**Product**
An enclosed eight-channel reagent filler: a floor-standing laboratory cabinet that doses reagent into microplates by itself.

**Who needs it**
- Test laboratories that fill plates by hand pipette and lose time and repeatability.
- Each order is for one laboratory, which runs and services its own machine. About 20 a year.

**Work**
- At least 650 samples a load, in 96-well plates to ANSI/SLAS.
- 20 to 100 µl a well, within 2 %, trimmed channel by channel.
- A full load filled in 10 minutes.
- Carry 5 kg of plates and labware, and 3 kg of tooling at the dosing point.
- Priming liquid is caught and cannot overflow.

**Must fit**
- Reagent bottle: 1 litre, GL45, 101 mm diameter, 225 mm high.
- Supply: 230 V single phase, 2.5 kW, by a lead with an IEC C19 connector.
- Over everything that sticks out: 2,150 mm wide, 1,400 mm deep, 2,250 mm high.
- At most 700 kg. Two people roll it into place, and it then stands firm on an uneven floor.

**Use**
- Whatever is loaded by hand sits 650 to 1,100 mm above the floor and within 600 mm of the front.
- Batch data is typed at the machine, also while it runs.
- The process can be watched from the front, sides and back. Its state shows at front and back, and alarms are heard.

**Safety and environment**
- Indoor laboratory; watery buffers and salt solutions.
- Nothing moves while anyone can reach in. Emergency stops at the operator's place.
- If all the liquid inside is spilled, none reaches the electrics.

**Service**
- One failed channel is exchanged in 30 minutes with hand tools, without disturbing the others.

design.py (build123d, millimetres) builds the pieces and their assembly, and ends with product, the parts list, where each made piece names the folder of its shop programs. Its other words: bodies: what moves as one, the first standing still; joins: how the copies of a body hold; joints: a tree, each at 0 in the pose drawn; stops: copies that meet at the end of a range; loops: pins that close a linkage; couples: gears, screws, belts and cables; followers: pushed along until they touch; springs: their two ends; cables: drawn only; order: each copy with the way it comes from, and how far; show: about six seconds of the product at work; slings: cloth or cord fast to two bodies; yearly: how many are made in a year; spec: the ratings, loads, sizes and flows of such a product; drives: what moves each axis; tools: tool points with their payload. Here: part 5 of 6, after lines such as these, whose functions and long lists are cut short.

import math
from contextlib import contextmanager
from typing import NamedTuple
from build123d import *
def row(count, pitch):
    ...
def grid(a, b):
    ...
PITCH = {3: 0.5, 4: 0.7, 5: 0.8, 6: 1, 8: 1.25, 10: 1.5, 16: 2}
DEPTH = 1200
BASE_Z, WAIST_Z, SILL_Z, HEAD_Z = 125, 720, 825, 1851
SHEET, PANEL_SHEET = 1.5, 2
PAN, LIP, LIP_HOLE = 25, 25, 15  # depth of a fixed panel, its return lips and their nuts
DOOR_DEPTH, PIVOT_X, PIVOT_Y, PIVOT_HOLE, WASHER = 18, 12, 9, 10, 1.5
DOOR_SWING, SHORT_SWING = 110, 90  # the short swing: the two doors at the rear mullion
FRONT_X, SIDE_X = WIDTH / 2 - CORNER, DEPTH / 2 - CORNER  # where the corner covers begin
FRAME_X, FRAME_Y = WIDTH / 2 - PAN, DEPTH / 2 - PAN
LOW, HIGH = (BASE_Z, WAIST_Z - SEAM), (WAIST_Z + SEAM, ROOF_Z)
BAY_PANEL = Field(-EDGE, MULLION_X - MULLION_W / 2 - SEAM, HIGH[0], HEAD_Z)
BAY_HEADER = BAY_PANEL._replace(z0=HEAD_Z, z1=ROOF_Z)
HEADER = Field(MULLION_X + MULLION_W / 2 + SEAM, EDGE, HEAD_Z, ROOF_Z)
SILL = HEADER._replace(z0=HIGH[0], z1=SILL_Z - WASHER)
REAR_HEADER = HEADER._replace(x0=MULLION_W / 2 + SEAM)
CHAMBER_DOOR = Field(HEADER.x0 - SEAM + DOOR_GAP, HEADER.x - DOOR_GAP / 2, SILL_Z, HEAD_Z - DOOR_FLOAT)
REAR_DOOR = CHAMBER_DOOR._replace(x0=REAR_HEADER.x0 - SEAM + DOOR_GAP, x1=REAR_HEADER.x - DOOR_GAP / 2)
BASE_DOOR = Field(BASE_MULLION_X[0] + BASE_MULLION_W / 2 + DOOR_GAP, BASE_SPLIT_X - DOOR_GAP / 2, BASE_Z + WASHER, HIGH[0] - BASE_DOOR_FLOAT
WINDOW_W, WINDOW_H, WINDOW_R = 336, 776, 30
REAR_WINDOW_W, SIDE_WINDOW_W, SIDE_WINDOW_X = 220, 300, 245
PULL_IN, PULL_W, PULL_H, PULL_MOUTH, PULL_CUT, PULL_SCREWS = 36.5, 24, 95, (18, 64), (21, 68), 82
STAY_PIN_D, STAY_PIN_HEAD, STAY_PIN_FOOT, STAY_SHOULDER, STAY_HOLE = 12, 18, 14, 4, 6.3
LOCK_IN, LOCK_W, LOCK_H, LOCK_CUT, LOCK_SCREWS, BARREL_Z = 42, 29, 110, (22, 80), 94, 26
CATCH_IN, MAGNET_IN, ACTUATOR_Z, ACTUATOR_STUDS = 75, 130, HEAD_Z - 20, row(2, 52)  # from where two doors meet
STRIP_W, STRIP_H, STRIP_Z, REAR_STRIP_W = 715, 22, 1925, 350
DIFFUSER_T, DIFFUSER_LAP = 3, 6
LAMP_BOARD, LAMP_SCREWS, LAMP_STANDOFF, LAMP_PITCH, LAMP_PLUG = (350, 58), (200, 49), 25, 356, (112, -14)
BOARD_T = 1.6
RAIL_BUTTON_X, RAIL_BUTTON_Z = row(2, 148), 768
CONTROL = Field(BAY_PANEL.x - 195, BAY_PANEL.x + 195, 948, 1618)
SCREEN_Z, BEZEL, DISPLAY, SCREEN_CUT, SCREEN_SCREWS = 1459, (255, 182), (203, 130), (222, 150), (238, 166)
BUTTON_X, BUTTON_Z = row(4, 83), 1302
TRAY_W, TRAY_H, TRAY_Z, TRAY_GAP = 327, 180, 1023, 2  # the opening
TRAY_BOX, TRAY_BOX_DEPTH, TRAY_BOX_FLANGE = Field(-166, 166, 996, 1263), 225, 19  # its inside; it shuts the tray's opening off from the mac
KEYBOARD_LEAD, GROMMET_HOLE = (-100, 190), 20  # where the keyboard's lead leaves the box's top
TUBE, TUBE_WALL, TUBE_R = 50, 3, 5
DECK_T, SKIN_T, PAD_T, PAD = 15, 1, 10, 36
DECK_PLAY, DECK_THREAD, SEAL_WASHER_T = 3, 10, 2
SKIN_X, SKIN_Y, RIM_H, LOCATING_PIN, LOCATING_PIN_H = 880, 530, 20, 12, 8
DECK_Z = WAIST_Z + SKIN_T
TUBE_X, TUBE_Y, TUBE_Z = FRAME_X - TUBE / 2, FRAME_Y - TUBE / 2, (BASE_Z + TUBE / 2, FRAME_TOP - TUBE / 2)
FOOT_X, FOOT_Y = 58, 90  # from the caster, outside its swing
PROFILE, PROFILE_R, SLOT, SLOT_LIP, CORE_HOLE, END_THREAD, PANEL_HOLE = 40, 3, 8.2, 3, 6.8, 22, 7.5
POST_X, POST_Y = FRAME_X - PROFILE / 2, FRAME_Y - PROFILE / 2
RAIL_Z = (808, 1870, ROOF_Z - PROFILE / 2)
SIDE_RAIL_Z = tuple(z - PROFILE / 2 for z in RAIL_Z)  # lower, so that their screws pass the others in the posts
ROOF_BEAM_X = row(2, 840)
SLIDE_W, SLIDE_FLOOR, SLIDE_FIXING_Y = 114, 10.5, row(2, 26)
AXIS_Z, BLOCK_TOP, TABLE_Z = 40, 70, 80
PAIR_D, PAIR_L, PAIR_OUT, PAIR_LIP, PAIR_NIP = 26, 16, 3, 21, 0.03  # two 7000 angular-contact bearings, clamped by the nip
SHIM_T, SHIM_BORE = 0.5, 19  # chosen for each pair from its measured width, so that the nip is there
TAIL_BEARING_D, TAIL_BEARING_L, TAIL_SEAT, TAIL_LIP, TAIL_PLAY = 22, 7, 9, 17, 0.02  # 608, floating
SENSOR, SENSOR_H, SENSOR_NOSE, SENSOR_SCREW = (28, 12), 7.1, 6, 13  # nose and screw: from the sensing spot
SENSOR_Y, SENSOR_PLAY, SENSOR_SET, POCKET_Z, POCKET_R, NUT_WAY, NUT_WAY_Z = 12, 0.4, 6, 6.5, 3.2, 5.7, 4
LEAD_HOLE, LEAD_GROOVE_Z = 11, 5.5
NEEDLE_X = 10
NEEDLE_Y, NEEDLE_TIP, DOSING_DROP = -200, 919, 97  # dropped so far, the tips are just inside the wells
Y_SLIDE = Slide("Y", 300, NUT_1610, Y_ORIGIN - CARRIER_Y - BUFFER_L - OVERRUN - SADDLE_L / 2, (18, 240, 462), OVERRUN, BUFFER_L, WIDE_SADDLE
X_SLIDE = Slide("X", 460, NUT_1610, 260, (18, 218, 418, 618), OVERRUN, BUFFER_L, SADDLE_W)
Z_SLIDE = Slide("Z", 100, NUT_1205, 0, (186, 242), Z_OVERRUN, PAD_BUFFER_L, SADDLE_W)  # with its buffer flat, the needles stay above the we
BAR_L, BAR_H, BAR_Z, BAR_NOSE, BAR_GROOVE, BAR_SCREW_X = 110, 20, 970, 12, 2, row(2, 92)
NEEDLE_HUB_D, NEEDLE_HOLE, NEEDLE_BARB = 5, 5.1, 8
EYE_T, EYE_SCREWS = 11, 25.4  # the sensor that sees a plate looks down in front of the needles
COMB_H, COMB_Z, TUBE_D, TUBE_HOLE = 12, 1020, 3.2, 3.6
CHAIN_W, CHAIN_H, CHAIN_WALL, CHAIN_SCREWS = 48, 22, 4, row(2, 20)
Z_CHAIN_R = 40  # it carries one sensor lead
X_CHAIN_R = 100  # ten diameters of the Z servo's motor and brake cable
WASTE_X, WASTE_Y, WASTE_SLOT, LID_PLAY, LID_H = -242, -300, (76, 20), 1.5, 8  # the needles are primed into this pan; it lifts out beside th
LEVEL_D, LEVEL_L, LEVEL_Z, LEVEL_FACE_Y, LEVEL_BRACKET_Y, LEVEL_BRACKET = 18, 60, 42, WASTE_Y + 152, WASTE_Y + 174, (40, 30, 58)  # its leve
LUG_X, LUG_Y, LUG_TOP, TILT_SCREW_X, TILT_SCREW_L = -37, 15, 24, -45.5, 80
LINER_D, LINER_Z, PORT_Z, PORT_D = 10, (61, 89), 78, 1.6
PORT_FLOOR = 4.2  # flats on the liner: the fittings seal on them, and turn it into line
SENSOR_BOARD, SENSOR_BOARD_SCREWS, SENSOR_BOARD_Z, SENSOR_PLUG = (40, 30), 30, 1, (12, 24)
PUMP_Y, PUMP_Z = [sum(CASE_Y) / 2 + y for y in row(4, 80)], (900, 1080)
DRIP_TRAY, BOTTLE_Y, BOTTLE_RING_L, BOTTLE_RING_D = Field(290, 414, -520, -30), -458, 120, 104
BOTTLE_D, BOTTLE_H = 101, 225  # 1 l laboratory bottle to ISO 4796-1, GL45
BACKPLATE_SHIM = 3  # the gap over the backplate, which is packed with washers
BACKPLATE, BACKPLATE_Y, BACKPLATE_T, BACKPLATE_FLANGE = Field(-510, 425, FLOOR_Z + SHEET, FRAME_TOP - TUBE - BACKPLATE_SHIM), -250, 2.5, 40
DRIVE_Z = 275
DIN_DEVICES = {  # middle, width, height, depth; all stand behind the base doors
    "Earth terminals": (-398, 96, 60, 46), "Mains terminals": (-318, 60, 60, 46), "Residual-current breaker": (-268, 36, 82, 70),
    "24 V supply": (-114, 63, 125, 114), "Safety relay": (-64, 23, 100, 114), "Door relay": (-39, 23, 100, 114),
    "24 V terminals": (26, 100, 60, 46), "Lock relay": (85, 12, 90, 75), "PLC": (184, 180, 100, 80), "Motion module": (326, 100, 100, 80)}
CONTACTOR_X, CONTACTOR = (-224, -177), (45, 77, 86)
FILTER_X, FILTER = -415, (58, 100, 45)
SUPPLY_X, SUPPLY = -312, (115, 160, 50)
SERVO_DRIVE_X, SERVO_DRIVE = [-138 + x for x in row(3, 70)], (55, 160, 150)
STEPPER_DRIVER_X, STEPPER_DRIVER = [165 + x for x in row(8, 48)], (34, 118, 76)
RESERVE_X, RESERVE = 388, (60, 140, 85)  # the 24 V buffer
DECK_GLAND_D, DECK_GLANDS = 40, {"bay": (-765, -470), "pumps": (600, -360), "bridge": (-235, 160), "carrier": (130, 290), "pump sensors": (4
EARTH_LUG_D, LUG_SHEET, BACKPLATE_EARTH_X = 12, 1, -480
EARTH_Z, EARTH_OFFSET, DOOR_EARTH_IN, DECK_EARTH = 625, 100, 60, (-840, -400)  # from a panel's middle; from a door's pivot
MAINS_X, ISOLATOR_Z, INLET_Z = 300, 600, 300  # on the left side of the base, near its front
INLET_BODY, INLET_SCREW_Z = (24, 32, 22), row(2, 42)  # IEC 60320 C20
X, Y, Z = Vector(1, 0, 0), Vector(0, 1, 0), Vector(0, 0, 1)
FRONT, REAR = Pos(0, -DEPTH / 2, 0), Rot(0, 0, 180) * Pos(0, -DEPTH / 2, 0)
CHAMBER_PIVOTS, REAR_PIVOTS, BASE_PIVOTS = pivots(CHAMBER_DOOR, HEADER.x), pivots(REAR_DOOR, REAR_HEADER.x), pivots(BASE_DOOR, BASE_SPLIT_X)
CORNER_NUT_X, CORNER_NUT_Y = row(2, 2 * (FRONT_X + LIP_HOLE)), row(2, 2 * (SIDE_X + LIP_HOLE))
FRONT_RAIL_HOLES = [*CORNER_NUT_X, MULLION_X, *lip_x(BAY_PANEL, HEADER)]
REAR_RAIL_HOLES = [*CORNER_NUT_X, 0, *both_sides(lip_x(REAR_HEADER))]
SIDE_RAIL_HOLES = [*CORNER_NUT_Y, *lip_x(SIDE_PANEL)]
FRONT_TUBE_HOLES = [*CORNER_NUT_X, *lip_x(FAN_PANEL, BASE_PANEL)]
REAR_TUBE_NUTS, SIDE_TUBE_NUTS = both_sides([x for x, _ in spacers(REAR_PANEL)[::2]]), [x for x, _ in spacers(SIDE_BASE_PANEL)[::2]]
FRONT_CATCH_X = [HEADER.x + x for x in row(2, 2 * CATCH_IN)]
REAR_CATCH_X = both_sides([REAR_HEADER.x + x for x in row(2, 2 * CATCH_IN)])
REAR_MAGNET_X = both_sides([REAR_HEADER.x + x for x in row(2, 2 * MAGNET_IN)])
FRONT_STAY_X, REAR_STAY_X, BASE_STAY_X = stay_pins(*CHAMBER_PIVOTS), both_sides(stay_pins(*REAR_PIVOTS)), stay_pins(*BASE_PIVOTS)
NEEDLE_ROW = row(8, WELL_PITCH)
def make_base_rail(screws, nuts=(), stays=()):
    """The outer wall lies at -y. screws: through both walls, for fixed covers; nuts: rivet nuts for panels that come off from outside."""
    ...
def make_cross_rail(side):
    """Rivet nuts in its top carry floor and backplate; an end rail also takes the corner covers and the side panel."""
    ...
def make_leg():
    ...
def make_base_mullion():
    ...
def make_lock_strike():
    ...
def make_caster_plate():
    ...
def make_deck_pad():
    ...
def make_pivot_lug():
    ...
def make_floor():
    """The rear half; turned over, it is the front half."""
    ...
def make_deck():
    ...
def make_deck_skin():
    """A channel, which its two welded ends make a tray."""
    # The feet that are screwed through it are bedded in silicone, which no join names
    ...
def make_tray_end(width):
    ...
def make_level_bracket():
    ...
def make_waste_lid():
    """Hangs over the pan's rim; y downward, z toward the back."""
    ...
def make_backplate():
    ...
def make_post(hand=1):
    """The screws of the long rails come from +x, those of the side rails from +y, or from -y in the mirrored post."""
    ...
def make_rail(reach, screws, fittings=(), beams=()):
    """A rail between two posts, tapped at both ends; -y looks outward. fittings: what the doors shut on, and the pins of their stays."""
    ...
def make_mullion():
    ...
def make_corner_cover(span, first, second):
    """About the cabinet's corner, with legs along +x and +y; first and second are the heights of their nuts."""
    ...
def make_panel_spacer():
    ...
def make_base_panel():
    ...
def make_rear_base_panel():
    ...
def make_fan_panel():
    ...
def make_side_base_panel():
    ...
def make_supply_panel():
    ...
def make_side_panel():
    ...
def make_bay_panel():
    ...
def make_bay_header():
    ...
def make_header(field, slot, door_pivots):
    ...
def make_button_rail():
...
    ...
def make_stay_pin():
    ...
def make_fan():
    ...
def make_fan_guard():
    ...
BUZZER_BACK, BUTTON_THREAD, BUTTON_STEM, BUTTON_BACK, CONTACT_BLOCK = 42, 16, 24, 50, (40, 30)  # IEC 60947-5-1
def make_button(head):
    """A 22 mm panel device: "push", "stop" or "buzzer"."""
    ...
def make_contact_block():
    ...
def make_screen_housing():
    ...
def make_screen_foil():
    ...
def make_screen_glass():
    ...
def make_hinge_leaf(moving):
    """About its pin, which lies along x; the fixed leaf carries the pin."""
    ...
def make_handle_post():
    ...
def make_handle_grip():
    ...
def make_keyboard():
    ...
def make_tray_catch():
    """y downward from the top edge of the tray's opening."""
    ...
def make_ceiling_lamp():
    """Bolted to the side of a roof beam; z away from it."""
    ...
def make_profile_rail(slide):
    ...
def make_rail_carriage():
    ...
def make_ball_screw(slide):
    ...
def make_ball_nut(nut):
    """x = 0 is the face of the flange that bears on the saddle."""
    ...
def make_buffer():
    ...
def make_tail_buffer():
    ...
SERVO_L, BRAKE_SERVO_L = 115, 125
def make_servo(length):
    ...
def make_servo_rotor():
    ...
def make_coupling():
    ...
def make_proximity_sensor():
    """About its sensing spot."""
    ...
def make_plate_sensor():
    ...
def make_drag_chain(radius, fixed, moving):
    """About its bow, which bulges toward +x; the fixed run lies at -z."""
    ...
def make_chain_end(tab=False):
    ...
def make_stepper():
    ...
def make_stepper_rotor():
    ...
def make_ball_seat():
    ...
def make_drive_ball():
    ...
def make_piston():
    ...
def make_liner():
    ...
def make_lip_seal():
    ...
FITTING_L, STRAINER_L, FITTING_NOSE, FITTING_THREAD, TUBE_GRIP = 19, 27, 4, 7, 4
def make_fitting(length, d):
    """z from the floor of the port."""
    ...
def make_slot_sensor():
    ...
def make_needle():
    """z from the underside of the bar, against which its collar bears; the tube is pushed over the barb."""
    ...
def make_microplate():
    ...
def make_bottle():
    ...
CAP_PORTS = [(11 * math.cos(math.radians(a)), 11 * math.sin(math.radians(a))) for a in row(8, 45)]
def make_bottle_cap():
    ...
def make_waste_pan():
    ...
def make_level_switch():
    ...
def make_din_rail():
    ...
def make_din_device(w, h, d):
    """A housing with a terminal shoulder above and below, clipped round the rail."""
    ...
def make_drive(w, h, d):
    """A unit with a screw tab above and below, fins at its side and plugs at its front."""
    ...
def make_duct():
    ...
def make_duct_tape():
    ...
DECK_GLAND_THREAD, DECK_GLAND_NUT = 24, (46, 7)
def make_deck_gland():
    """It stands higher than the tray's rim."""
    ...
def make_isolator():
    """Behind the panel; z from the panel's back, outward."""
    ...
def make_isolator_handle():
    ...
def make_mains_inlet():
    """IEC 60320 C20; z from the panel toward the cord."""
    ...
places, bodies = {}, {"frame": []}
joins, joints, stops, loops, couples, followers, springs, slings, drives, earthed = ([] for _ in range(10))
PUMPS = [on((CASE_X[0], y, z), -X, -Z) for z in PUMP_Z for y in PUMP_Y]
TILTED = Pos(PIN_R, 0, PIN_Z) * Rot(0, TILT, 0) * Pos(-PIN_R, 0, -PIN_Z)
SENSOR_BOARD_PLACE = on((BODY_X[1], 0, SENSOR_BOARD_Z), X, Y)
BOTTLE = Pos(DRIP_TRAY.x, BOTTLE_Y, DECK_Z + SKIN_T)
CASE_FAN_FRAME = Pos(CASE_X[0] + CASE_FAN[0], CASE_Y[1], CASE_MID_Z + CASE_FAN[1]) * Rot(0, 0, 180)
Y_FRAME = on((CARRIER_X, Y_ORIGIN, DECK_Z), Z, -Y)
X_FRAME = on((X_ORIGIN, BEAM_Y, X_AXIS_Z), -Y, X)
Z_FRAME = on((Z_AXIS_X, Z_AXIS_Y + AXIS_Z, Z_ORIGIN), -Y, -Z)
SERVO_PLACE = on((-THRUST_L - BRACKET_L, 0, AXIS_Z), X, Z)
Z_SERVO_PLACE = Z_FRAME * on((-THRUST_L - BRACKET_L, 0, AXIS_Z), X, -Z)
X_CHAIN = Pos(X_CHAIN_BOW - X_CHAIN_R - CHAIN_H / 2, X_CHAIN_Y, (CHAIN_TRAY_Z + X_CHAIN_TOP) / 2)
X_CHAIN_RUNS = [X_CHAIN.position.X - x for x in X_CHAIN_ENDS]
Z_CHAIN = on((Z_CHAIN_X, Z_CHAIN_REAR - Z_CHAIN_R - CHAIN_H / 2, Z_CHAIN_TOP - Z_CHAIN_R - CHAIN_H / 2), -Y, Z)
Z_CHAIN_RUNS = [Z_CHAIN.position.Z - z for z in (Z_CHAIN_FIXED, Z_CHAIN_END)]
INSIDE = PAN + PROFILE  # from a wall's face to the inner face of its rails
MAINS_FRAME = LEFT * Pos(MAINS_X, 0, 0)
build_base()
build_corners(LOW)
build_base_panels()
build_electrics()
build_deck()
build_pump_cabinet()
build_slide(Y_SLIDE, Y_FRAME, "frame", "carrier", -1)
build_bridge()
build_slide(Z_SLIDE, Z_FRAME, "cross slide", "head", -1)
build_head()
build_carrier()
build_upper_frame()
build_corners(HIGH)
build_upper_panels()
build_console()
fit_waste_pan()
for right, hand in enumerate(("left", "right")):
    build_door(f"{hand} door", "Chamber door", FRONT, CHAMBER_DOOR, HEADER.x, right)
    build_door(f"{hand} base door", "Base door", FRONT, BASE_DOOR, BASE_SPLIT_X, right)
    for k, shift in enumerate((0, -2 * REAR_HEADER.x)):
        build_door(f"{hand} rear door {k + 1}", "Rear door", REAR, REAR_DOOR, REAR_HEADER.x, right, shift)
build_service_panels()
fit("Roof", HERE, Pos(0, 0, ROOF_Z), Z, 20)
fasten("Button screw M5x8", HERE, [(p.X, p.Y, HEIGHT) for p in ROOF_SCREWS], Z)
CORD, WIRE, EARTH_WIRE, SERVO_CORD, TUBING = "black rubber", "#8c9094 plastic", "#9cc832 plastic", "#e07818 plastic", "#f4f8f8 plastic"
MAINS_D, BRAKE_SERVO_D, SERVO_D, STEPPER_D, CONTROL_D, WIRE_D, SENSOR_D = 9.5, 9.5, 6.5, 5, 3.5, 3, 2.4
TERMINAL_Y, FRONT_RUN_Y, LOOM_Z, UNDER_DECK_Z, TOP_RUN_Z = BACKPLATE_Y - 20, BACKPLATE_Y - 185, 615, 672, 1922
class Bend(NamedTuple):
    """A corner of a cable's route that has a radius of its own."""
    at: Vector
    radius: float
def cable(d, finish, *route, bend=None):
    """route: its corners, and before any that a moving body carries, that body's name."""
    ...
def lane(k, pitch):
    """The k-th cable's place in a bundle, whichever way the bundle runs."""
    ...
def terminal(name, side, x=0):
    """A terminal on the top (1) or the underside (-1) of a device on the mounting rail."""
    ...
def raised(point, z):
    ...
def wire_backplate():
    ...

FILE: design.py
def wire_earth():
    pin, lug = (MAINS_FRAME * Pos(0, INLET_BODY[2], INLET_Z - 11)).position, Vector(BACKPLATE_EARTH_X + EARTH_LUG_D / 2, BACKPLATE_Y - LUG_SHEET, DRIVE_Z)
    first, second = (terminal("Earth terminals", -1, x) for x in (-30, -44))
    cable(WIRE_D, EARTH_WIRE, pin, turn := pin + X * 80, raised(turn, first.Z - 30), (first.X, turn.Y, first.Z - 30), raised(first, first.Z - 30), first)
    cable(WIRE_D, EARTH_WIRE, second, raised(second, second.Z - 20), (BACKPLATE_EARTH_X, TERMINAL_Y, second.Z - 20), (BACKPLATE_EARTH_X, TERMINAL_Y, DRIVE_Z), lug)
    deck = Vector(DECK_EARTH[0] + EARTH_LUG_D / 2, DECK_EARTH[1], WAIST_Z - DECK_T - LUG_SHEET - 1)
    past_x, wall_x, wall_y = BACKPLATE.x0 - 25, FRAME_X - TUBE - 35, FRAME_Y - TUBE - 35
    for k, (body, start) in enumerate([*earthed, ("deck", deck)]):
        end, level, run_y = terminal("Earth terminals", 1, 8 * k - 40), EARTH_Z - 24 - 3 * k, FRONT_RUN_Y - 20 - 4 * k
        if body == "deck":
            route = [start, start + X * 20, inside := raised(start + X * 20, level)]
        else:
            inside = Vector(min(max(start.X, -wall_x), wall_x), min(max(start.Y, -wall_y), wall_y), level)
            loop = [raised(start, level - 100), "frame", raised(inside, level - 100)] if body != "frame" else [raised(start, level)]  # lets a door open
            route = [body, start, *loop, inside]
        if inside.Y > BACKPLATE_Y and past_x < inside.X < BACKPLATE.x1:
            route.append(inside := Vector(past_x, inside.Y, level))
        cable(WIRE_D, EARTH_WIRE, *route, (inside.X, run_y, level), (end.X, run_y, level), raised(end, level), end)


def through_gland(name, shift, top, bottom=UNDER_DECK_Z):
    return [Vector(*DECK_GLANDS[name], z) + shift for z in (top, bottom)]


def to_terminal(start, end):
    """From under the deck, over the backplate, down onto a terminal."""
    turn = Vector(start.X, end.Y - 60, start.Z)
    return [turn, raised(turn, start.Z - 60), Vector(end.X, turn.Y, start.Z - 60), raised(end, start.Z - 60), end]


def chain_way(chain, r, fixed, moving, across, rider, carrier):
    """From the moving end of a drag chain to its fixed end."""
    corner = r * math.tan(math.radians(22.5))
    at = lambda x, z: (chain * Pos(x, across, z)).position
    return [rider, at(-moving - 60, r), Bend(at(corner, r), r), Bend(at(r, corner), r), carrier, Bend(at(r, -corner), r), Bend(at(corner, -r), r), at(-fixed - 60, -r)]


def wire_slides():
    def over_the_bridge(start, across, shift):
        """From the cross slide, through the X chain and the deck."""
        way = chain_way(X_CHAIN, X_CHAIN_R, *X_CHAIN_RUNS, across, "cross slide", "frame")
        return [(way[1].X, start.Y, start.Z), *way, *through_gland("bridge", shift, way[-1].Z - shift.Z)]

    for k, (servo, length) in enumerate(((X_FRAME * Pos(0, 0, AXIS_Z) * Rot(180, 0, 0) * Pos(0, 0, -AXIS_Z) * SERVO_PLACE, SERVO_L), (Y_FRAME * SERVO_PLACE, SERVO_L), (Z_SERVO_PLACE, BRAKE_SERVO_L))):
        for n, (height, along, finish) in enumerate(((42, 46, SERVO_CORD), (40, 12, CORD))):
            plug, out = ((servo * Pos(height + reach, 0, along - length)).position for reach in (0, 50))
            d, shift = (BRAKE_SERVO_D, Vector(-2, -10.5, -10)) if (k, n) == (2, 0) else (SERVO_D, lane(k + n + 1, 8))
            if k == 0:
                down = through_gland("bridge", shift, plug.Z - shift.Z)
                route = [plug, (plug.X, down[0].Y, plug.Z), *down]
            elif k == 1:
                route = [plug, out, *through_gland("carrier", shift, out.Z - shift.Z)]
            else:
                route = ["cross slide", plug, out, *over_the_bridge(out, 10 * n - 14, shift)]
            socket = Vector(SERVO_DRIVE_X[k], BACKPLATE_Y - SERVO_DRIVE[2], DRIVE_Z + SERVO_DRIVE[1] / 3 * (n - 1))
            turn = Vector(route[-1].X, FRONT_RUN_Y - shift.Y / 2, route[-1].Z)
            cable(d, finish, *route, turn, raised(turn, socket.Z), (socket.X, turn.Y, socket.Z), socket)

    for k, (slide, frame) in enumerate(((X_SLIDE, X_FRAME), (Y_SLIDE, Y_FRAME), (Z_SLIDE, Z_FRAME))):
        at, level = lambda *p: (frame * Pos(*p)).position, SLIDE_FLOOR + 1.5
        tails = [(x + way * (SENSOR[0] - SENSOR_NOSE), way) for x, way in slide.sensors]
        leads = [[(x, SENSOR_Y, level), (x + way * 10, y, level), (slide.leads - way * 2, y, level)] for (x, way), y in zip(tails, (-1.5, 1.5, 0))]
        for n, lead in enumerate(leads):
            out, shift = at(*lead[-1][:2], -50 - 4 * n), lane(7 + 2 * n + (k == 2), 4.5)
            route = [*[at(*p) for p in lead], out]
            if slide is X_SLIDE:
                route += through_gland("bridge", shift, out.Z - shift.Z)
            elif slide is Y_SLIDE:  # along the groove, then beside the slide to its gland
                x, low, beside = slide.leads + (0, -3.5, 3.5)[n], LEAD_GROOVE_Z + 1.6, SLIDE_W / 2 + 20 + 4 * n
                rise = [at(-170, beside, low), at(-170, beside, 60)]
                route[-1:] = [at(x, lead[-1][1], low), at(x, beside, low), *rise, *through_gland("carrier", shift, rise[1].Z - shift.Z)]
            else:
                route = ["cross slide", *route, *over_the_bridge(out, 4 * n + 3, shift)]
            cable(SENSOR_D, CORD, *route, *to_terminal(route[-1], terminal("Motion module", 1, 4 * (3 * k + n) - 45)))

    way = chain_way(Z_CHAIN, Z_CHAIN_R, *Z_CHAIN_RUNS, 0, "head", "cross slide")
    eye = Vector(NEEDLE_X, NEEDLE_Y - BAR_NOSE - EYE_T / 2, COMB_Z + 10)
    route = ["head", eye, eye + Z * 15, (way[1].X, eye.Y, eye.Z + 15), raised(way[1], eye.Z + 15), *way[2:], *over_the_bridge(way[-1], 15, lane(0, 0))]
    cable(SENSOR_D, CORD, *route, *to_terminal(route[-1], terminal("PLC", 1, 80)))
    level, shift = Vector(WASTE_X, LEVEL_FACE_Y + LEVEL_L, DECK_Z + LEVEL_Z), lane(14, 4.5)
    route = [level, level + Y * 40, *through_gland("bridge", shift, level.Z + 15 - shift.Z)]
    cable(SENSOR_D, CORD, *route, *to_terminal(route[-1], terminal("PLC", 1, 74)))


def wire_pumps():
    for k, (pump, x) in enumerate(zip(PUMPS, STEPPER_DRIVER_X)):
        plug, shift = (pump * Pos(-35, 0, -49)).position, lane(k, 5.5)
        socket = Vector(x, BACKPLATE_Y - STEPPER_DRIVER[2], DRIVE_Z - STEPPER_DRIVER[1] / 3)
        top, bottom = through_gland("pumps", shift, plug.Z + 40, socket.Z)
        cable(STEPPER_D, CORD, plug, raised(plug, top.Z), top, bottom, (x, bottom.Y, bottom.Z), socket)
        plug, shift = (pump * SENSOR_BOARD_PLACE * Pos(*SENSOR_PLUG, BOARD_T + 6)).position, lane(k, 3)
        top, bottom = through_gland("pump sensors", shift, plug.Z - 25, LOOM_Z)
        end = terminal("Motion module", 1, 4 * k + 5)
        cable(SENSOR_D, CORD, plug, raised(plug, top.Z), (plug.X + shift.X, top.Y, top.Z), top, bottom, (bottom.X, end.Y, bottom.Z), raised(end, bottom.Z), end)
    lead, end = (CASE_FAN_FRAME * Pos(0, SHEET + 30, -60)).position, terminal("24 V terminals", 1, 40)
    top, bottom = through_gland("pumps", lane(len(PUMPS), 5.5), lead.Z - 60, LOOM_Z)
    cable(WIRE_D, CORD, lead, raised(lead, top.Z), top, bottom, (end.X, bottom.Y, bottom.Z), raised(end, bottom.Z), end)


def wire_cabinet():
    count, wall = iter(range(99)), DEPTH / 2

    def from_bay(source, x, z):
        """From a terminal, up through the bay's gland to the height z."""
        start, shift = terminal(source, 1, x), lane(next(count), 4.5)
        top, bottom = through_gland("bay", shift, z, LOOM_Z)
        return [start, raised(start, bottom.Z), (start.X, bottom.Y, bottom.Z), bottom, raised(top, z)]

    def to_back(source, x, end, d=CONTROL_D):
        route = from_bay(source, x, end.Z)
        cable(d, CORD, *route, (end.X, route[-1].Y, end.Z), end)

    behind = lambda x, z, face=-PANEL_SHEET, depth=BUTTON_BACK: Vector(x, face + depth - wall, z)
    to_back("PLC", -80, behind(CONTROL.x, SCREEN_Z, depth=38), STEPPER_D)
    for k, x in enumerate(BUTTON_X):
        to_back(*(("PLC", 6 * k - 70) if k < 3 else ("Safety relay", -6)), behind(CONTROL.x + x, BUTTON_Z + 4 * k - 6))
    to_back("PLC", -50, behind(BAY_HEADER.x, STRIP_Z, 0, BUZZER_BACK))
    under = lambda k: Vector(SILL.x + RAIL_BUTTON_X[k], 35 - wall, RAIL_BUTTON_Z - CONTACT_BLOCK[1] / 2)
    stop, over_rim, run_z = behind(CONTROL.x + BUTTON_X[3], BUTTON_Z - 5), RAIL_BUTTON_Z + 5, DECK_Z + 11

    def to_sill(k, *route):
        """Over the tray's rim, and along behind the button rail."""
        turn = Vector(route[-1].X, under(k).Y, route[-1].Z)
        cable(CONTROL_D, CORD, *route, turn, raised(turn, run_z + 4 - 4 * k), raised(under(k), run_z + 4 - 4 * k), under(k))

    past_box = Vector(stop.X, TRAY_BOX_DEPTH + 20 - wall, stop.Z)
    to_sill(1, stop, past_box, raised(past_box, over_rim))
    to_sill(0, *from_bay("Safety relay", 0, over_rim))
    lead_x = CONTROL.x + KEYBOARD_LEAD[0]
    keyboard, port = behind(lead_x, TRAY_Z + TRAY_H / 2, depth=PANEL_SHEET + 14.5), behind(lead_x, SCREEN_Z - 50, depth=38)
    slack = Vector(lead_x, KEYBOARD_LEAD[1] - wall, TRAY_Z + 20)
    cable(CONTROL_D, CORD, "tray", keyboard, keyboard + Y * 40, "frame", slack - Y * 70, slack, raised(slack, port.Z), port, bend=30)

    def link(a, b, inward):
        cable(CONTROL_D, CORD, a, a + inward, b + inward, b)

    socket = lambda frame, x, side: (frame * Pos(x + side * LAMP_PLUG[0], SHEET + LAMP_STANDOFF + BOARD_T + 7, STRIP_Z + LAMP_PLUG[1])).position
    first, second = (HEADER.x + x for x in row(2, LAMP_PITCH))
    to_back("PLC", -40, socket(FRONT, first, -1))
    link(socket(FRONT, first, 1), socket(FRONT, second, -1), Y * 30)
    route, end = from_bay("PLC", -34, STRIP_Z + LAMP_PLUG[1]), socket(REAR, REAR_HEADER.x, 1)
    cable(CONTROL_D, CORD, *route, (route[-1].X, end.Y - 60, end.Z), end - Y * 60, end)
    link(socket(REAR, REAR_HEADER.x, -1), socket(REAR, -REAR_HEADER.x, 1), Y * -60)
    lamp = lambda side, y: Vector(side * (ROOF_BEAM_X[1] + PROFILE / 2 + 16), y, RAIL_Z[2] - 14)
    route = from_bay("24 V terminals", 0, TOP_RUN_Z + 10)
    cable(CONTROL_D, CORD, *route, raised(lamp(-1, route[-1].Y), route[-1].Z), lamp(-1, route[-1].Y))
    link(lamp(-1, SIDE_X - 10), lamp(1, SIDE_X - 10), Z * -25)
    switch = lambda frame, x, y: (frame * Pos(x, y, RAIL_Z[1] - PROFILE / 2 - 14)).position

    def to_rail(frame, split, side, k=0):
        """From a switch's end, up between the head rail and the doors' stays."""
        x, y = split + side * (25 - 5 * k), PAN + 29 - 8 * k
        turn = switch(frame, x, INSIDE + 12)
        return [switch(frame, split + side * (CATCH_IN - CATCH_W / 2), y), switch(frame, x, y), turn, raised(turn, RAIL_Z[1])]

    for k, (source, x) in enumerate((("Door relay", 0), ("Lock relay", 0))):  # the switches' channels, and their locks
        route, end = from_bay(source, x, TOP_RUN_Z - 10 - 5 * k), to_rail(FRONT, HEADER.x, -1, k)[:-1]
        cable(CONTROL_D, CORD, *route, (route[-1].X, end[-1].Y, route[-1].Z), raised(end[-1], route[-1].Z), *end[::-1])
    pairs = [(FRONT, HEADER.x), (REAR, -REAR_HEADER.x), (REAR, REAR_HEADER.x)]
    for frame, split in pairs:
        cable(CONTROL_D, CORD, *[switch(frame, split + x, PAN + 13) for x in row(2, 2 * CATCH_IN - CATCH_W)])
    for a, b in zip(pairs, pairs[1:]):
        start, end = to_rail(*a, 1), to_rail(*b, -1)
        round_side = [(FRAME_X - PROFILE - 15, p.Y, p.Z) for p in (start[-1], end[-1])] * (a[0] is not b[0])
        cable(CONTROL_D, CORD, *start, *round_side, *end[::-1])
    lower = lambda x, k=0: (FRONT * Pos(HEADER.x + x, PAN + PROFILE / 2, RAIL_Z[0] + PROFILE / 2 + 14 + 6 * k)).position
    for k, source in enumerate(("Door relay", "Lock relay")):  # to the front doors' lower locks, in the sill rail's upper slot
        end, slot_x, slot_z = lower(-CATCH_IN - CATCH_W / 2, k), BAY_PANEL.x1 - 70, RAIL_Z[0] + 10 + 5 * k
        route = from_bay(source, 0, end.Z)
        cable(CONTROL_D, CORD, *route, (route[-1].X, end.Y, end.Z), (slot_x - 40, end.Y, end.Z), (slot_x, end.Y, slot_z),
              (end.X - 60, end.Y, slot_z), (end.X - 20, end.Y, end.Z), end)
    cable(CONTROL_D, CORD, *[lower(x) for x in row(2, 2 * CATCH_IN - CATCH_W)])

def lay_tubes():
    # Each tube is pushed over its needle's barb; it is drawn from the barb's end
    arch = [(395, 1260), (375, 1400), (215, 1375), (85, 1275)]
    for k, (pump, (a, b), x) in enumerate(zip(PUMPS, CAP_PORTS, NEEDLE_ROW)):
        port = lambda reach: (pump * TILTED * Pos(reach, 0, PORT_Z)).position
        shift, needle = lane(k, 3.5), Vector(NEEDLE_X + x, NEEDLE_Y, BAR_Z + BAR_H / 2 + NEEDLE_BARB)
        lower, outlet = k < len(PUMP_Y), port(TUBE_GRIP - PORT_FLOOR - FITTING_L)
        past = [raised(outlet, z) + Y * 28 for z in (outlet.Z + 80, PUMP_Z[1] + 70)] * lower  # between the pumps above
        bundle = [Vector(x, NEEDLE_Y, z) + shift for x, z in arch]
        cable(TUBE_D, TUBING, outlet, port(-60), *past, *bundle[:2], "cross slide", *bundle[2:], "head", raised(needle, 1170) - X * (x / 2), raised(needle, 1070), needle, bend=300)
        dip, inlet = (BOTTLE * Pos(a, b, 10)).position, port(PORT_FLOOR + STRAINER_L - TUBE_GRIP)
        turn = port(PORT_FLOOR + STRAINER_L + 22 + 4 * (k % 4))
        rise = [(turn.X, BOTTLE_Y + 65 + 4 * k, z) for z in (turn.Z, DECK_Z + BOTTLE_H + 35 + 4 * k)] * lower
        cable(TUBE_D, TUBING, inlet, turn, *rise, raised(dip, rise[-1][2] if lower else turn.Z), dip)


wire_backplate()
wire_earth()
wire_slides()
wire_pumps()
wire_cabinet()
lay_tubes()


# ---------------------------------------------------------------- Assembly

def copies(name, piece):
    return [place * piece for place in places[name]]


if __name__ == "__main__":
    assembly = Compound(children=[
        *copies("Front base rail", make_base_rail(FRONT_TUBE_HOLES, stays=BASE_STAY_X)),  # Front base rail
        *copies("Rear base rail", make_base_rail(CORNER_NUT_X, nuts=REAR_TUBE_NUTS)),  # Rear base rail
        *copies("End rail", make_cross_rail(True)),  # End rail
        *copies("Cross rail", make_cross_rail(False)),  # Cross rail
        *copies("Leg", make_leg()),  # Leg
        *copies("Base mullion", make_base_mullion()),  # Base mullion
        *copies("Lock strike", make_lock_strike()),  # Lock strike
        *copies("Deck pad", make_deck_pad()),  # Deck pad
        *copies("Pivot lug", make_pivot_lug()),  # Pivot lug
        *copies("Mullion", make_mullion()),  # Mullion
        *copies("Caster plate", make_caster_plate()),  # Caster plate
        *copies("Floor", make_floor()),  # Floor
        *copies("Backplate", make_backplate()),  # Backplate
        *copies("Deck", make_deck()),  # Deck
        *copies("Deck skin", make_deck_skin()),  # Deck skin
        *copies("Deck skin end", make_tray_end(2 * SKIN_Y)),  # Deck skin end
        *copies("Level bracket", make_level_bracket()),  # Level bracket
        *copies("Waste lid", make_waste_lid()),  # Waste lid
        *copies("Post", make_post()),  # Post
        *copies("Mirrored post", make_post(-1)),  # Mirrored post
        *copies("Front sill rail", make_rail(POST_X, FRONT_RAIL_HOLES, FRONT_CATCH_X)),  # Front sill rail
        *copies("Front head rail", make_rail(POST_X, FRONT_RAIL_HOLES, FRONT_CATCH_X + FRONT_STAY_X)),  # Front head rail
        *copies("Front top rail", make_rail(POST_X, FRONT_RAIL_HOLES, beams=ROOF_BEAM_X)),  # Front top rail
        *copies("Rear sill rail", make_rail(POST_X, REAR_RAIL_HOLES, REAR_MAGNET_X)),  # Rear sill rail
        *copies("Rear head rail", make_rail(POST_X, REAR_RAIL_HOLES, REAR_CATCH_X + REAR_STAY_X)),  # Rear head rail
        *copies("Rear top rail", make_rail(POST_X, REAR_RAIL_HOLES, beams=ROOF_BEAM_X)),  # Rear top rail
        *copies("Side rail", make_rail(POST_Y, SIDE_RAIL_HOLES)),  # Side rail
        *copies("Lower corner cover", make_corner_cover(LOW, TUBE_Z, TUBE_Z)),  # Lower corner cover
        *copies("Upper left corner cover", make_corner_cover(HIGH, RAIL_Z[::2], SIDE_RAIL_Z[::2])),  # Upper left corner cover
        *copies("Upper right corner cover", make_corner_cover(HIGH, SIDE_RAIL_Z[::2], RAIL_Z[::2])),  # Upper right corner cover
        *copies("Base panel", make_base_panel()),  # Base panel
        *copies("Rear base panel", make_rear_base_panel()),  # Rear base panel
        *copies("Fan panel", make_fan_panel()),  # Fan panel
        *copies("Side base panel", make_side_base_panel()),  # Side base panel
        *copies("Supply panel", make_supply_panel()),  # Supply panel
        *copies("Panel spacer", make_panel_spacer()),  # Panel spacer
        *copies("Side panel", make_side_panel()),  # Side panel
        *copies("Bay panel", make_bay_panel()),  # Bay panel
        *copies("Bay header", make_bay_header()),  # Bay header
        *copies("Button rail", make_button_rail()),  # Button rail
        *copies("Rear sill", make_rear_sill()),  # Rear sill
        *copies("Roof", make_roof()),  # Roof
        *copies("Bay partition", make_bay_partition()),  # Bay partition
        *copies("Header", make_header(HEADER, STRIP_W, CHAMBER_PIVOTS)),  # Header
        *copies("Rear header", make_header(REAR_HEADER, REAR_STRIP_W, REAR_PIVOTS)),  # Rear header
        *copies("Chamber door", make_door(CHAMBER_DOOR, WINDOW_W, PULL_IN, PULL_CUT, PULL_SCREWS)),  # Chamber door
        *copies("Rear door", make_door(REAR_DOOR, REAR_WINDOW_W, PULL_IN, PULL_CUT, PULL_SCREWS)),  # Rear door
        *copies("Base door", make_door(BASE_DOOR, 0, LOCK_IN, LOCK_CUT, LOCK_SCREWS)),  # Base door
        *copies("Door stile", make_door_stile(CHAMBER_DOOR)),  # Door stile
        *copies("Base door stile", make_door_stile(BASE_DOOR)),  # Base door stile
        *copies("Chamber door rail", make_door_rail(CHAMBER_DOOR)),  # Chamber door rail
        *copies("Rear door rail", make_door_rail(REAR_DOOR)),  # Rear door rail
        *copies("Base door rail", make_door_rail(BASE_DOOR)),  # Base door rail
        *copies("Pivot block", make_pivot_block()),  # Pivot block
        *copies("Pivot sleeve", make_pivot_sleeve()),  # Pivot sleeve
        *copies("Pivot plate", make_pivot_plate()),  # Pivot plate
        *copies("Stay lug", make_stay_lug()),  # Stay lug
        *copies("Door stay", make_door_stay(DOOR_SWING)),  # Door stay
        *copies("Short door stay", make_door_stay(SHORT_SWING)),  # Short door stay
        *copies("Front window", make_window(WINDOW_W, studs=True)),  # Front window
        *copies("Rear window", make_window(REAR_WINDOW_W, studs=True)),  # Rear window
        *copies("Side window", make_window(SIDE_WINDOW_W)),  # Side window
        *copies("Window clamp strip", make_clamp_strip()),  # Window clamp strip
        *copies("Lock cam", make_lock_cam()),  # Lock cam
        *copies("Diffuser", make_diffuser(STRIP_W)),  # Diffuser
        *copies("Rear diffuser", make_diffuser(REAR_STRIP_W)),  # Rear diffuser
        *copies("Lamp board", make_lamp_board()),  # Lamp board
        *copies("Control panel", make_control_panel()),  # Control panel
        *copies("Keyboard tray", make_keyboard_tray()),  # Keyboard tray
        *copies("Tray box", make_tray_box()),  # Tray box
        *copies("Tray box end", make_tray_box_end()),  # Tray box end
        *copies("X slide base", make_slide_base(X_SLIDE)),  # X slide base
        *copies("X slide cover", make_slide_cover(X_SLIDE)),  # X slide cover
        *copies("Y slide base", make_slide_base(Y_SLIDE)),  # Y slide base
        *copies("Y slide cover", make_slide_hood(Y_SLIDE)),  # Y slide cover
        *copies("Z slide base", make_slide_base(Z_SLIDE)),  # Z slide base
        *copies("Z slide cover", make_slide_cover(Z_SLIDE)),  # Z slide cover
        *copies("Saddle 16", make_saddle(X_SLIDE)),  # Saddle 16
        *copies("Saddle 12", make_saddle(Z_SLIDE)),  # Saddle 12
        *copies("Carrier saddle", make_saddle(Y_SLIDE)),  # Carrier saddle
        *copies("Thrust block", make_thrust_block()),  # Thrust block
        *copies("Tail block", make_tail_block()),  # Tail block
        *copies("Switch vane", make_switch_vane()),  # Switch vane
        *copies("Oil cup", make_oil_cup()),  # Oil cup
        *copies("Motor bracket", make_motor_bracket()),  # Motor bracket
        *copies("Bridge post", make_bridge_post()),  # Bridge post
        *copies("Bridge beam", make_bridge_beam()),  # Bridge beam
        *copies("Gutter", make_gutter()),  # Gutter
        *copies("Cross plate", make_cross_plate()),  # Cross plate
        *copies("Carrier plate", make_carrier_plate()),  # Carrier plate
        *copies("Head plate", make_head_plate()),  # Head plate
        *copies("Pump body", make_pump_body()),  # Pump body
        *copies("Pump cradle", make_pump_cradle()),  # Pump cradle
        *copies("Drive cup", make_drive_cup()),  # Drive cup
        *copies("Chain arm", make_chain_arm()),  # Chain arm
        *copies("Chain tray", make_chain_tray()),  # Chain tray
        *copies("Pump rack", make_pump_rack()),  # Pump rack
        *copies("Drip tray", make_drip_tray()),  # Drip tray
        *copies("Drip tray end", make_tray_end(DRIP_TRAY.w)),  # Drip tray end
        *copies("Bottle ring", make_bottle_ring()),  # Bottle ring
        *copies("Stop sleeve", make_stop_sleeve()),  # Stop sleeve
        *copies("Nest", make_nest()),  # Nest
        *copies("Needle bar", make_needle_bar()),  # Needle bar
        *copies("Tube comb", make_tube_comb()),  # Tube comb
        *copies("Piston collar", make_piston_collar()),  # Piston collar
        *copies("Drive pin", make_drive_pin()),  # Drive pin
        *copies("Pump head", make_pump_head()),  # Pump head
        *copies("Seal nut", make_seal_nut()),  # Seal nut
        *copies("Tilt spring", make_tilt_spring()),  # Tilt spring
        *copies("Pump sensor board", make_sensor_board()),  # Pump sensor board
        *copies("Pump case", make_pump_case()),  # Pump case
        *copies("Pump case front", make_pump_case_front()),  # Pump case front
        *copies("Pump case back", make_pump_case_back()),  # Pump case back
        *copies("Caster fork", make_caster_fork()),  # Caster fork
        *copies("Caster wheel", make_caster_wheel()),  # Caster wheel
        *copies("Foot pad", make_foot_pad()),  # Foot pad
        *copies("Foot stem", make_foot_stem()),  # Foot stem
        *copies("Stay screw", make_shoulder_screw(STAY_SHOULDER)),  # Stay screw
        *copies("Stay pin", make_stay_pin()),  # Stay pin
        *copies("Pivot washer", make_ring(PIVOT_HOLE, 18, WASHER)),  # Pivot washer
        *copies("Weld stud", make_weld_stud()),  # Weld stud
        *copies("Earth stud", make_weld_stud()),  # Earth stud
        *copies("Small weld stud", make_small_weld_stud()),  # Small weld stud
        *copies("Grommet", make_grommet()),  # Grommet
        *copies("Rivet nut", make_rivet_nut()),  # Rivet nut
        *copies("Weld standoff", make_weld_standoff()),  # Weld standoff
        *copies("Locating pin", make_locating_pin()),  # Locating pin
        *copies("Sealing washer", make_ring(10.5, 25, SEAL_WASHER_T)),  # Sealing washer
        *copies("Packing washer", make_ring(6.4, 18, BACKPLATE_SHIM)),  # Packing washer
        *copies("Side window tape", make_glazing_tape(SIDE_WINDOW_W, WINDOW_H, WINDOW_R, 20)),  # Side window tape
        *copies("Diffuser tape", make_glazing_tape(STRIP_W, STRIP_H, 3, DIFFUSER_LAP)),  # Diffuser tape
        *copies("Rear diffuser tape", make_glazing_tape(REAR_STRIP_W, STRIP_H, 3, DIFFUSER_LAP)),  # Rear diffuser tape
        *copies("Cable duct tape", make_duct_tape()),  # Cable duct tape
        *copies("Door pull", make_door_pull()),  # Door pull
        *copies("Pull cup", make_pull_cup()),  # Pull cup
        *copies("Lock body", make_lock_body()),  # Lock body
        *copies("Lock barrel", make_lock_barrel()),  # Lock barrel
        *copies("Door catch", make_door_catch()),  # Door catch
        *copies("Door actuator", make_door_actuator()),  # Door actuator
        *copies("Door magnet", make_door_magnet()),  # Door magnet
        *copies("Fan", make_fan()),  # Fan
        *copies("Fan guard", make_fan_guard()),  # Fan guard
        *copies("Start button", make_button("push")),  # Start button
        *copies("Stop button", make_button("push")),  # Stop button
        *copies("Pause button", make_button("push")),  # Pause button
        *copies("Reset button", make_button("push")),  # Reset button
        *copies("Emergency stop button", make_button("stop")),  # Emergency stop button
        *copies("Buzzer", make_button("buzzer")),  # Buzzer
        *copies("Ring nut", make_ring(22, 28, 6)),  # Ring nut
        *copies("Contact block", make_contact_block()),  # Contact block
        *copies("Touchscreen", make_screen_housing()),  # Touchscreen
        *copies("Touchscreen foil", make_screen_foil()),  # Touchscreen foil
        *copies("Touchscreen display", make_screen_glass()),  # Touchscreen display
        *copies("Hinge fixed leaf", make_hinge_leaf(False)),  # Hinge fixed leaf
        *copies("Hinge moving leaf", make_hinge_leaf(True)),  # Hinge moving leaf
        *copies("Handle post", make_handle_post()),  # Handle post
        *copies("Handle grip", make_handle_grip()),  # Handle grip
        *copies("Keyboard", make_keyboard()),  # Keyboard
        *copies("Tray catch", make_tray_catch()),  # Tray catch
        *copies("Ceiling lamp", make_ceiling_lamp()),  # Ceiling lamp
        *copies("X profile rail", make_profile_rail(X_SLIDE)),  # X profile rail
        *copies("X ball screw", make_ball_screw(X_SLIDE)),  # X ball screw
        *copies("X ball nut", make_ball_nut(X_SLIDE.nut)),  # X ball nut
        *copies("Y profile rail", make_profile_rail(Y_SLIDE)),  # Y profile rail
        *copies("Y ball screw", make_ball_screw(Y_SLIDE)),  # Y ball screw
        *copies("Y ball nut", make_ball_nut(Y_SLIDE.nut)),  # Y ball nut
        *copies("Z profile rail", make_profile_rail(Z_SLIDE)),  # Z profile rail
        *copies("Z ball screw", make_ball_screw(Z_SLIDE)),  # Z ball screw
        *copies("Z ball nut", make_ball_nut(Z_SLIDE.nut)),  # Z ball nut
        *copies("Rail carriage", make_rail_carriage()),  # Rail carriage
        *copies("Thrust bearing outer", make_ring(17.2, PAIR_D, PAIR_L)),  # Thrust bearing outer
        *copies("Thrust bearing inner", make_ring(10, 17, PAIR_L)),  # Thrust bearing inner
        *copies("Tail bearing outer", make_ring(12.9, TAIL_BEARING_D, TAIL_BEARING_L)),  # Tail bearing outer
        *copies("Tail bearing inner", make_ring(8, 12.5, TAIL_BEARING_L)),  # Tail bearing inner
        *copies("Bearing nut", make_bearing_nut()),  # Bearing nut
        *copies("Bearing shim", make_ring(SHIM_BORE, PAIR_D, SHIM_T)),  # Bearing shim
        *copies("Buffer", make_buffer()),  # Buffer
        *copies("Tail buffer", make_tail_buffer()),  # Tail buffer
        *copies("Servo", make_servo(SERVO_L)),  # Servo
        *copies("Servo rotor", make_servo_rotor()),  # Servo rotor
        *copies("Brake servo", make_servo(BRAKE_SERVO_L)),  # Brake servo
        *copies("Brake servo rotor", make_servo_rotor()),  # Brake servo rotor
        *copies("Coupling", make_coupling()),  # Coupling
        *copies("Limit sensor", make_proximity_sensor()),  # Limit sensor
        *copies("Home sensor", make_proximity_sensor()),  # Home sensor
        *copies("Plate sensor", make_plate_sensor()),  # Plate sensor
        *copies("Level switch", make_level_switch()),  # Level switch
        *copies("Switch nut", make_thin_nut(LEVEL_D, 24, 4)),  # Switch nut
        *copies("X drag chain", make_drag_chain(X_CHAIN_R, *X_CHAIN_RUNS)),  # X drag chain
        *copies("Z drag chain", make_drag_chain(Z_CHAIN_R, *Z_CHAIN_RUNS)),  # Z drag chain
        *copies("X chain end", make_chain_end()),  # X chain end
        *copies("Z chain end", make_chain_end()),  # Z chain end
        *copies("Head chain end", make_chain_end(tab=True)),  # Head chain end
        *copies("Pump stepper", make_stepper()),  # Pump stepper
        *copies("Pump stepper rotor", make_stepper_rotor()),  # Pump stepper rotor
        *copies("Ball seat", make_ball_seat()),  # Ball seat
        *copies("Drive ball", make_drive_ball()),  # Drive ball
        *copies("Piston", make_piston()),  # Piston
        *copies("Liner", make_liner()),  # Liner
        *copies("Lip seal", make_lip_seal()),  # Lip seal
        *copies("Outlet fitting", make_fitting(FITTING_L, 9)),  # Outlet fitting
        *copies("Inlet strainer", make_fitting(STRAINER_L, 12)),  # Inlet strainer
        *copies("Slot sensor", make_slot_sensor()),  # Slot sensor
        *copies("Tilt screw", make_thumb_screw(5, TILT_SCREW_L, 20, 4)),  # Tilt screw
        *copies("Thumb screw", make_thumb_screw(5, 50, 18, 10)),  # Thumb screw
        *copies("Case knob", make_case_knob()),  # Case knob
        *copies("Needle", make_needle()),  # Needle
        *copies("Microplate", make_microplate()),  # Microplate
        *copies("Reagent bottle", make_bottle()),  # Reagent bottle
        *copies("Bottle cap", make_bottle_cap()),  # Bottle cap
        *copies("Waste pan", make_waste_pan()),  # Waste pan
        *copies("Mounting rail", make_din_rail()),  # Mounting rail
        *copies("Isolator", make_isolator()),  # Isolator
        *copies("Isolator handle", make_isolator_handle()),  # Isolator handle
        *copies("Residual-current breaker", make_din_device(*DIN_DEVICES["Residual-current breaker"][1:])),  # Residual-current breaker
        *copies("Earth terminals", make_din_device(*DIN_DEVICES["Earth terminals"][1:])),  # Earth terminals
        *copies("Mains terminals", make_din_device(*DIN_DEVICES["Mains terminals"][1:])),  # Mains terminals
        *copies("24 V supply", make_din_device(*DIN_DEVICES["24 V supply"][1:])),  # 24 V supply
        *copies("Safety relay", make_din_device(*DIN_DEVICES["Safety relay"][1:])),  # Safety relay
        *copies("Door relay", make_din_device(*DIN_DEVICES["Door relay"][1:])),  # Door relay
        *copies("24 V terminals", make_din_device(*DIN_DEVICES["24 V terminals"][1:])),  # 24 V terminals
        *copies("Lock relay", make_din_device(*DIN_DEVICES["Lock relay"][1:])),  # Lock relay
        *copies("PLC", make_din_device(*DIN_DEVICES["PLC"][1:])),  # PLC
        *copies("Motion module", make_din_device(*DIN_DEVICES["Motion module"][1:])),  # Motion module
        *copies("Contactor", make_din_device(*CONTACTOR)),  # Contactor
        *copies("Mains filter", make_drive(*FILTER)),  # Mains filter
        *copies("48 V supply", make_drive(*SUPPLY)),  # 48 V supply
        *copies("Servo drive", make_drive(*SERVO_DRIVE)),  # Servo drive
        *copies("Stepper driver", make_drive(*STEPPER_DRIVER)),  # Stepper driver
        *copies("24 V buffer", make_drive(*RESERVE)),  # 24 V buffer
        *copies("Cable duct", make_duct()),  # Cable duct
        *copies("Earth lug", make_ring(6.4, EARTH_LUG_D, LUG_SHEET)),  # Earth lug
        *copies("Cable gland", make_deck_gland()),  # Cable gland
        *copies("Gland nut", make_thin_nut(DECK_GLAND_D, *DECK_GLAND_NUT)),  # Gland nut
        *copies("Mains inlet", make_mains_inlet()),  # Mains inlet
        *copies("Button screw M3x5", make_button_screw(3, 5)),  # Button screw M3x5
        *copies("Button screw M3x6", make_button_screw(3, 6)),  # Button screw M3x6
        *copies("Button screw M3x12", make_button_screw(3, 12)),  # Button screw M3x12
        *copies("Button screw M4x6", make_button_screw(4, 6)),  # Button screw M4x6
        *copies("Button screw M4x8", make_button_screw(4, 8)),  # Button screw M4x8
        *copies("Button screw M4x10", make_button_screw(4, 10)),  # Button screw M4x10
        *copies("Button screw M4x12", make_button_screw(4, 12)),  # Button screw M4x12
        *copies("Button screw M4x45", make_button_screw(4, 45)),  # Button screw M4x45
        *copies("Button screw M5x8", make_button_screw(5, 8)),  # Button screw M5x8
        *copies("Button screw M5x10", make_button_screw(5, 10)),  # Button screw M5x10
        *copies("Button screw M5x12", make_button_screw(5, 12)),  # Button screw M5x12
        *copies("Button screw M8x35", make_button_screw(8, 35)),  # Button screw M8x35
        *copies("Button screw M8x45", make_button_screw(8, 45)),  # Button screw M8x45
        *copies("Cap screw M3x6", make_cap_screw(3, 6)),  # Cap screw M3x6
        *copies("Cap screw M3x10", make_cap_screw(3, 10)),  # Cap screw M3x10
        *copies("Cap screw M3x16", make_cap_screw(3, 16)),  # Cap screw M3x16
        *copies("Cap screw M4x8", make_cap_screw(4, 8)),  # Cap screw M4x8
        *copies("Cap screw M4x14", make_cap_screw(4, 14)),  # Cap screw M4x14
        *copies("Cap screw M4x20", make_cap_screw(4, 20)),  # Cap screw M4x20
        *copies("Cap screw M4x30", make_cap_screw(4, 30)),  # Cap screw M4x30
        *copies("Cap screw M4x50", make_cap_screw(4, 50)),  # Cap screw M4x50
        *copies("Cap screw M5x12", make_cap_screw(5, 12)),  # Cap screw M5x12
        *copies("Cap screw M5x14", make_cap_screw(5, 14)),  # Cap screw M5x14
        *copies("Cap screw M5x16", make_cap_screw(5, 16)),  # Cap screw M5x16
        *copies("Cap screw M5x20", make_cap_screw(5, 20)),  # Cap screw M5x20
        *copies("Cap screw M5x80", make_cap_screw(5, 80)),  # Cap screw M5x80
        *copies("Cap screw M6x25", make_cap_screw(6, 25)),  # Cap screw M6x25
        *copies("Cap screw M6x60", make_cap_screw(6, 60)),  # Cap screw M6x60
        *copies("Cap screw M8x12", make_cap_screw(8, 12)),  # Cap screw M8x12
        *copies("Cap screw M8x30", make_cap_screw(8, 30)),  # Cap screw M8x30
        *copies("Clinch nut M4", make_clinch_nut(4)),  # Clinch nut M4
        *copies("Clinch nut M5", make_clinch_nut(5)),  # Clinch nut M5
        *copies("Clinch nut M6", make_clinch_nut(6)),  # Clinch nut M6
        *copies("Dowel 5x10", make_dowel(5, 10)),  # Dowel 5x10
        *copies("Dowel 6x16", make_dowel(6, 16)),  # Dowel 6x16
        *copies("Flange screw M5x8", make_button_screw(5, 8, 11.8)),  # Flange screw M5x8
        *copies("Flange screw M6x12", make_button_screw(6, 12, 13.6)),  # Flange screw M6x12
        *copies("Flange screw M6x16", make_button_screw(6, 16, 13.6)),  # Flange screw M6x16
        *copies("Flange screw M6x35", make_button_screw(6, 35, 13.6)),  # Flange screw M6x35
        *copies("Flange screw M6x50", make_button_screw(6, 50, 13.6)),  # Flange screw M6x50
        *copies("Flange screw M6x60", make_button_screw(6, 60, 13.6)),  # Flange screw M6x60
        *copies("Flange screw M10x25", make_button_screw(10, 25, 22)),  # Flange screw M10x25
        *copies("Washer screw M6x60", make_washer_screw(6, 60)),  # Washer screw M6x60
        *copies("Flange nut M4", make_flange_nut()),  # Flange nut M4
        *copies("Lock nut M4", make_lock_nut(4)),  # Lock nut M4
        *copies("Lock nut M5", make_lock_nut(5)),  # Lock nut M5
        *copies("Lock nut M6", make_lock_nut(6)),  # Lock nut M6
        *copies("Nut M3", make_nut(3)),  # Nut M3
        *copies("Nut M16", make_nut(16)),  # Nut M16
        *copies("Set screw M3x3", make_set_screw(3, 3)),  # Set screw M3x3
        *copies("Set screw M3x8", make_set_screw(3, 8)),  # Set screw M3x8
        *copies("Set screw M4x6", make_set_screw(4, 6)),  # Set screw M4x6
    ])


# ---------------------------------------------------------------- Product

def made(folder, material, finish, **words):
    return {"folder": folder, "material": material, "finish": finish, **words}


def bought(name, finish, grams, **words):
    return {"bought": name, "finish": finish, "grams": grams, **words}


def thread(male, d, start, run, pitch=None):
    return {"male": male, "d": d, "pitch": pitch or PITCH[d], "from": list(start), "to": list(Vector(start) + run)}


S235, DC01, GALVANISED, SS304, SS316 = "mild steel S235", "steel DC01", "galvanised steel DX51D", "stainless steel 304", "stainless steel 316"
AL6061, AL6063, AL5052, ACETAL = "aluminium 6061-T6", "aluminium 6063-T6", "aluminium 5052-H32", "acetal (POM)"
GREY, BLUE, OPAL, BLACK, WHITE, ALU, STAINLESS = "#c8c6c6 paint", "#7384f0 paint", "#e4fff0 plastic", "#1e1e22 plastic", "#eeeeee plastic", "aluminium", "stainless steel"
CASTER, FOOT = "low heavy-duty swivel caster with a cast polyamide wheel 76 x 38, 350 kg", "levelling foot 90, M16, 1000 kg"
LOCK, HINGE, HANDLE = "flush cabinet lock 29 x 110, quarter turn", "torque hinge 40 x 48, 1.5 N m", "bow handle, 82 between its posts"
TAPE_NAME = "double-sided acrylic foam tape, 1 mm"
PULL, MAIN_SWITCH = "flush pull 24 x 95 with an undercut cup, plated zinc", "lockable rotary main switch for panel mounting, two poles, 230 V 32 A"
CHAIN_X, CHAIN_Z = (f"drag chain 22 x 48, R{r}, with end brackets that have metal inserts" for r in (X_CHAIN_R, Z_CHAIN_R))
CHAIN_THREADS = [thread(False, 4, (0, y, z), Z * math.copysign(CHAIN_WALL, -z)) for y, z in grid(CHAIN_SCREWS[1] * 2, CHAIN_H)]
SCREEN = "touchscreen 10 inch, 24 V 10 W"
SCREW_X, SCREW_Y, SCREW_Z = (f"ball screw {s.nut.screw} x {s.nut.lead} lead with flanged nut, {s.travel} stroke" for s in (X_SLIDE, Y_SLIDE, Z_SLIDE))
PAIR = "angular-contact bearing pair 7000 DF, 10 x 26 x 16, sealed"
SERVO_400 = "AC servo motor 400 W, 1.27 N m, 3000 rpm, flange 60, with 17-bit encoder"
SERVO_200 = "AC servo motor 200 W, 0.64 N m, 3000 rpm, flange 60, with 17-bit encoder and spring brake 1.3 N m"
STEPPER_MOTOR = "stepper motor NEMA 23 x 56, 1.0 N m, 2.8 A"
SPHERICAL, CERAMIC = "spherical plain bearing GE4C, 4 x 12 x 5", "matched zirconia piston and liner, 5 mm"

pumping = lambda turns: {f"pump {k + 1}": 360 * turns for k in range(len(PUMPS))}

product = {
    "name": "Enclosed eight-channel reagent filler",
    "yearly": 20,
    # Screws without a lock nut are set with thread lock, which no join names
    "pieces": {
        "Front base rail": made("front_base_rail", S235, GREY),
        "Rear base rail": made("rear_base_rail", S235, GREY),
        "End rail": made("end_rail", S235, GREY),
        "Cross rail": made("cross_rail", S235, GREY),
        "Leg": made("leg", S235, GREY),
        "Base mullion": made("base_mullion", S235, GREY),
        "Lock strike": made("lock_strike", S235, GREY),
        "Deck pad": made("deck_pad", S235, GREY),
        "Pivot lug": made("pivot_lug", S235, GREY),
        "Mullion": made("mullion", S235, GREY),
        "Caster plate": made("caster_plate", S235, GREY, threads=[thread(False, 16, (FOOT_X, FOOT_Y, -PAD_T / 2), Z * PAD_T)]),
        "Floor": made("floor", GALVANISED, "zinc steel"),
        "Backplate": made("backplate", GALVANISED, "zinc steel"),
        "Deck": made("deck", AL6061, ALU),
        "Deck skin": made("deck_skin", SS304, STAINLESS),
        "Deck skin end": made("deck_skin_end", SS304, STAINLESS),
        "Level bracket": made("level_bracket", SS304, STAINLESS),
        "Waste lid": made("waste_lid", SS304, STAINLESS),
        "Post": made("post", AL6063, ALU),

        "Mirrored post": made("mirrored_post", AL6063, ALU),
        "Front sill rail": made("front_sill_rail", AL6063, ALU),
        "Front head rail": made("front_head_rail", AL6063, ALU),
        "Front top rail": made("front_top_rail", AL6063, ALU),
        "Rear sill rail": made("rear_sill_rail", AL6063, ALU),
        "Rear head rail": made("rear_head_rail", AL6063, ALU),
        "Rear top rail": made("rear_top_rail", AL6063, ALU),
        "Side rail": made("side_rail", AL6063, ALU),
        "Lower corner cover": made("lower_corner_cover", DC01, BLUE),
        "Upper left corner cover": made("upper_left_corner_cover", DC01, BLUE),
        "Upper right corner cover": made("upper_right_corner_cover", DC01, BLUE),
        "Base panel": made("base_panel", DC01, GREY),
        "Rear base panel": made("rear_base_panel", DC01, GREY),
        "Fan panel": made("fan_panel", DC01, GREY),
        "Side base panel": made("side_base_panel", DC01, GREY),
        "Supply panel": made("supply_panel", DC01, GREY),
        "Panel spacer": made("panel_spacer", S235, GREY),
        "Side panel": made("side_panel", DC01, GREY),
        "Bay panel": made("bay_panel", DC01, GREY),
        "Bay header": made("bay_header", DC01, GREY),
        "Button rail": made("button_rail", DC01, GREY),
        "Rear sill": made("rear_sill", DC01, GREY),
        "Roof": made("roof", DC01, GREY),
        "Bay partition": made("bay_partition", DC01, GREY),
        "Header": made("header", DC01, GREY),
        "Rear header": made("rear_header", DC01, GREY),
        "Chamber door": made("chamber_door", DC01, GREY),
        "Rear door": made("rear_door", DC01, GREY),
        "Base door": made("base_door", DC01, GREY),
        "Door stile": made("door_stile", S235, GREY),
        "Base door stile": made("base_door_stile", S235, GREY),
        "Chamber door rail": made("chamber_door_rail", S235, GREY),
        "Rear door rail": made("rear_door_rail", S235, GREY),
        "Base door rail": made("base_door_rail", S235, GREY),
        "Pivot block": made("pivot_block", S235, GREY),
        "Pivot sleeve": made("pivot_sleeve", "phosphor bronze", "bronze"),
        "Pivot plate": made("pivot_plate", S235, GREY),
        "Stay lug": made("stay_lug", S235, GREY),
        "Door stay": made("door_stay", SS304, STAINLESS),
        "Short door stay": made("short_door_stay", SS304, STAINLESS),
        "Front window": made("front_window", "acrylic", "clear"),
        "Rear window": made("rear_window", "acrylic", "clear"),
        "Side window": made("side_window", "acrylic", "clear"),
        "Window clamp strip": made("window_clamp_strip", DC01, GREY),
        "Lock cam": made("lock_cam", SS304, STAINLESS),
        "Diffuser": made("diffuser", "acrylic", OPAL),
        "Rear diffuser": made("rear_diffuser", "acrylic", OPAL),
        "Lamp board": made("lamp_board", "FR4", "#22d070 plastic"),
        "Control panel": made("control_panel", DC01, BLUE),
        "Keyboard tray": made("keyboard_tray", DC01, BLUE),
        "Tray box": made("tray_box", DC01, GREY),
        "Tray box end": made("tray_box_end", DC01, GREY),
        "X slide base": made("x_slide_base", AL6061, ALU),
        "X slide cover": made("x_slide_cover", AL5052, ALU),
        "Y slide base": made("y_slide_base", AL6061, ALU),
        "Y slide cover": made("y_slide_cover", SS304, STAINLESS),
        "Z slide base": made("z_slide_base", AL6061, ALU),
        "Z slide cover": made("z_slide_cover", AL5052, ALU),
        "Saddle 16": made("saddle_16", AL6061, ALU),
        "Saddle 12": made("saddle_12", AL6061, ALU),
        "Carrier saddle": made("carrier_saddle", AL6061, ALU),
        "Thrust block": made("thrust_block", AL6061, ALU),
        "Tail block": made("tail_block", AL6061, ALU),
        "Switch vane": made("switch_vane", S235, "zinc steel"),
        "Oil cup": made("oil_cup", AL6061, ALU),
        "Motor bracket": made("motor_bracket", AL6061, ALU),
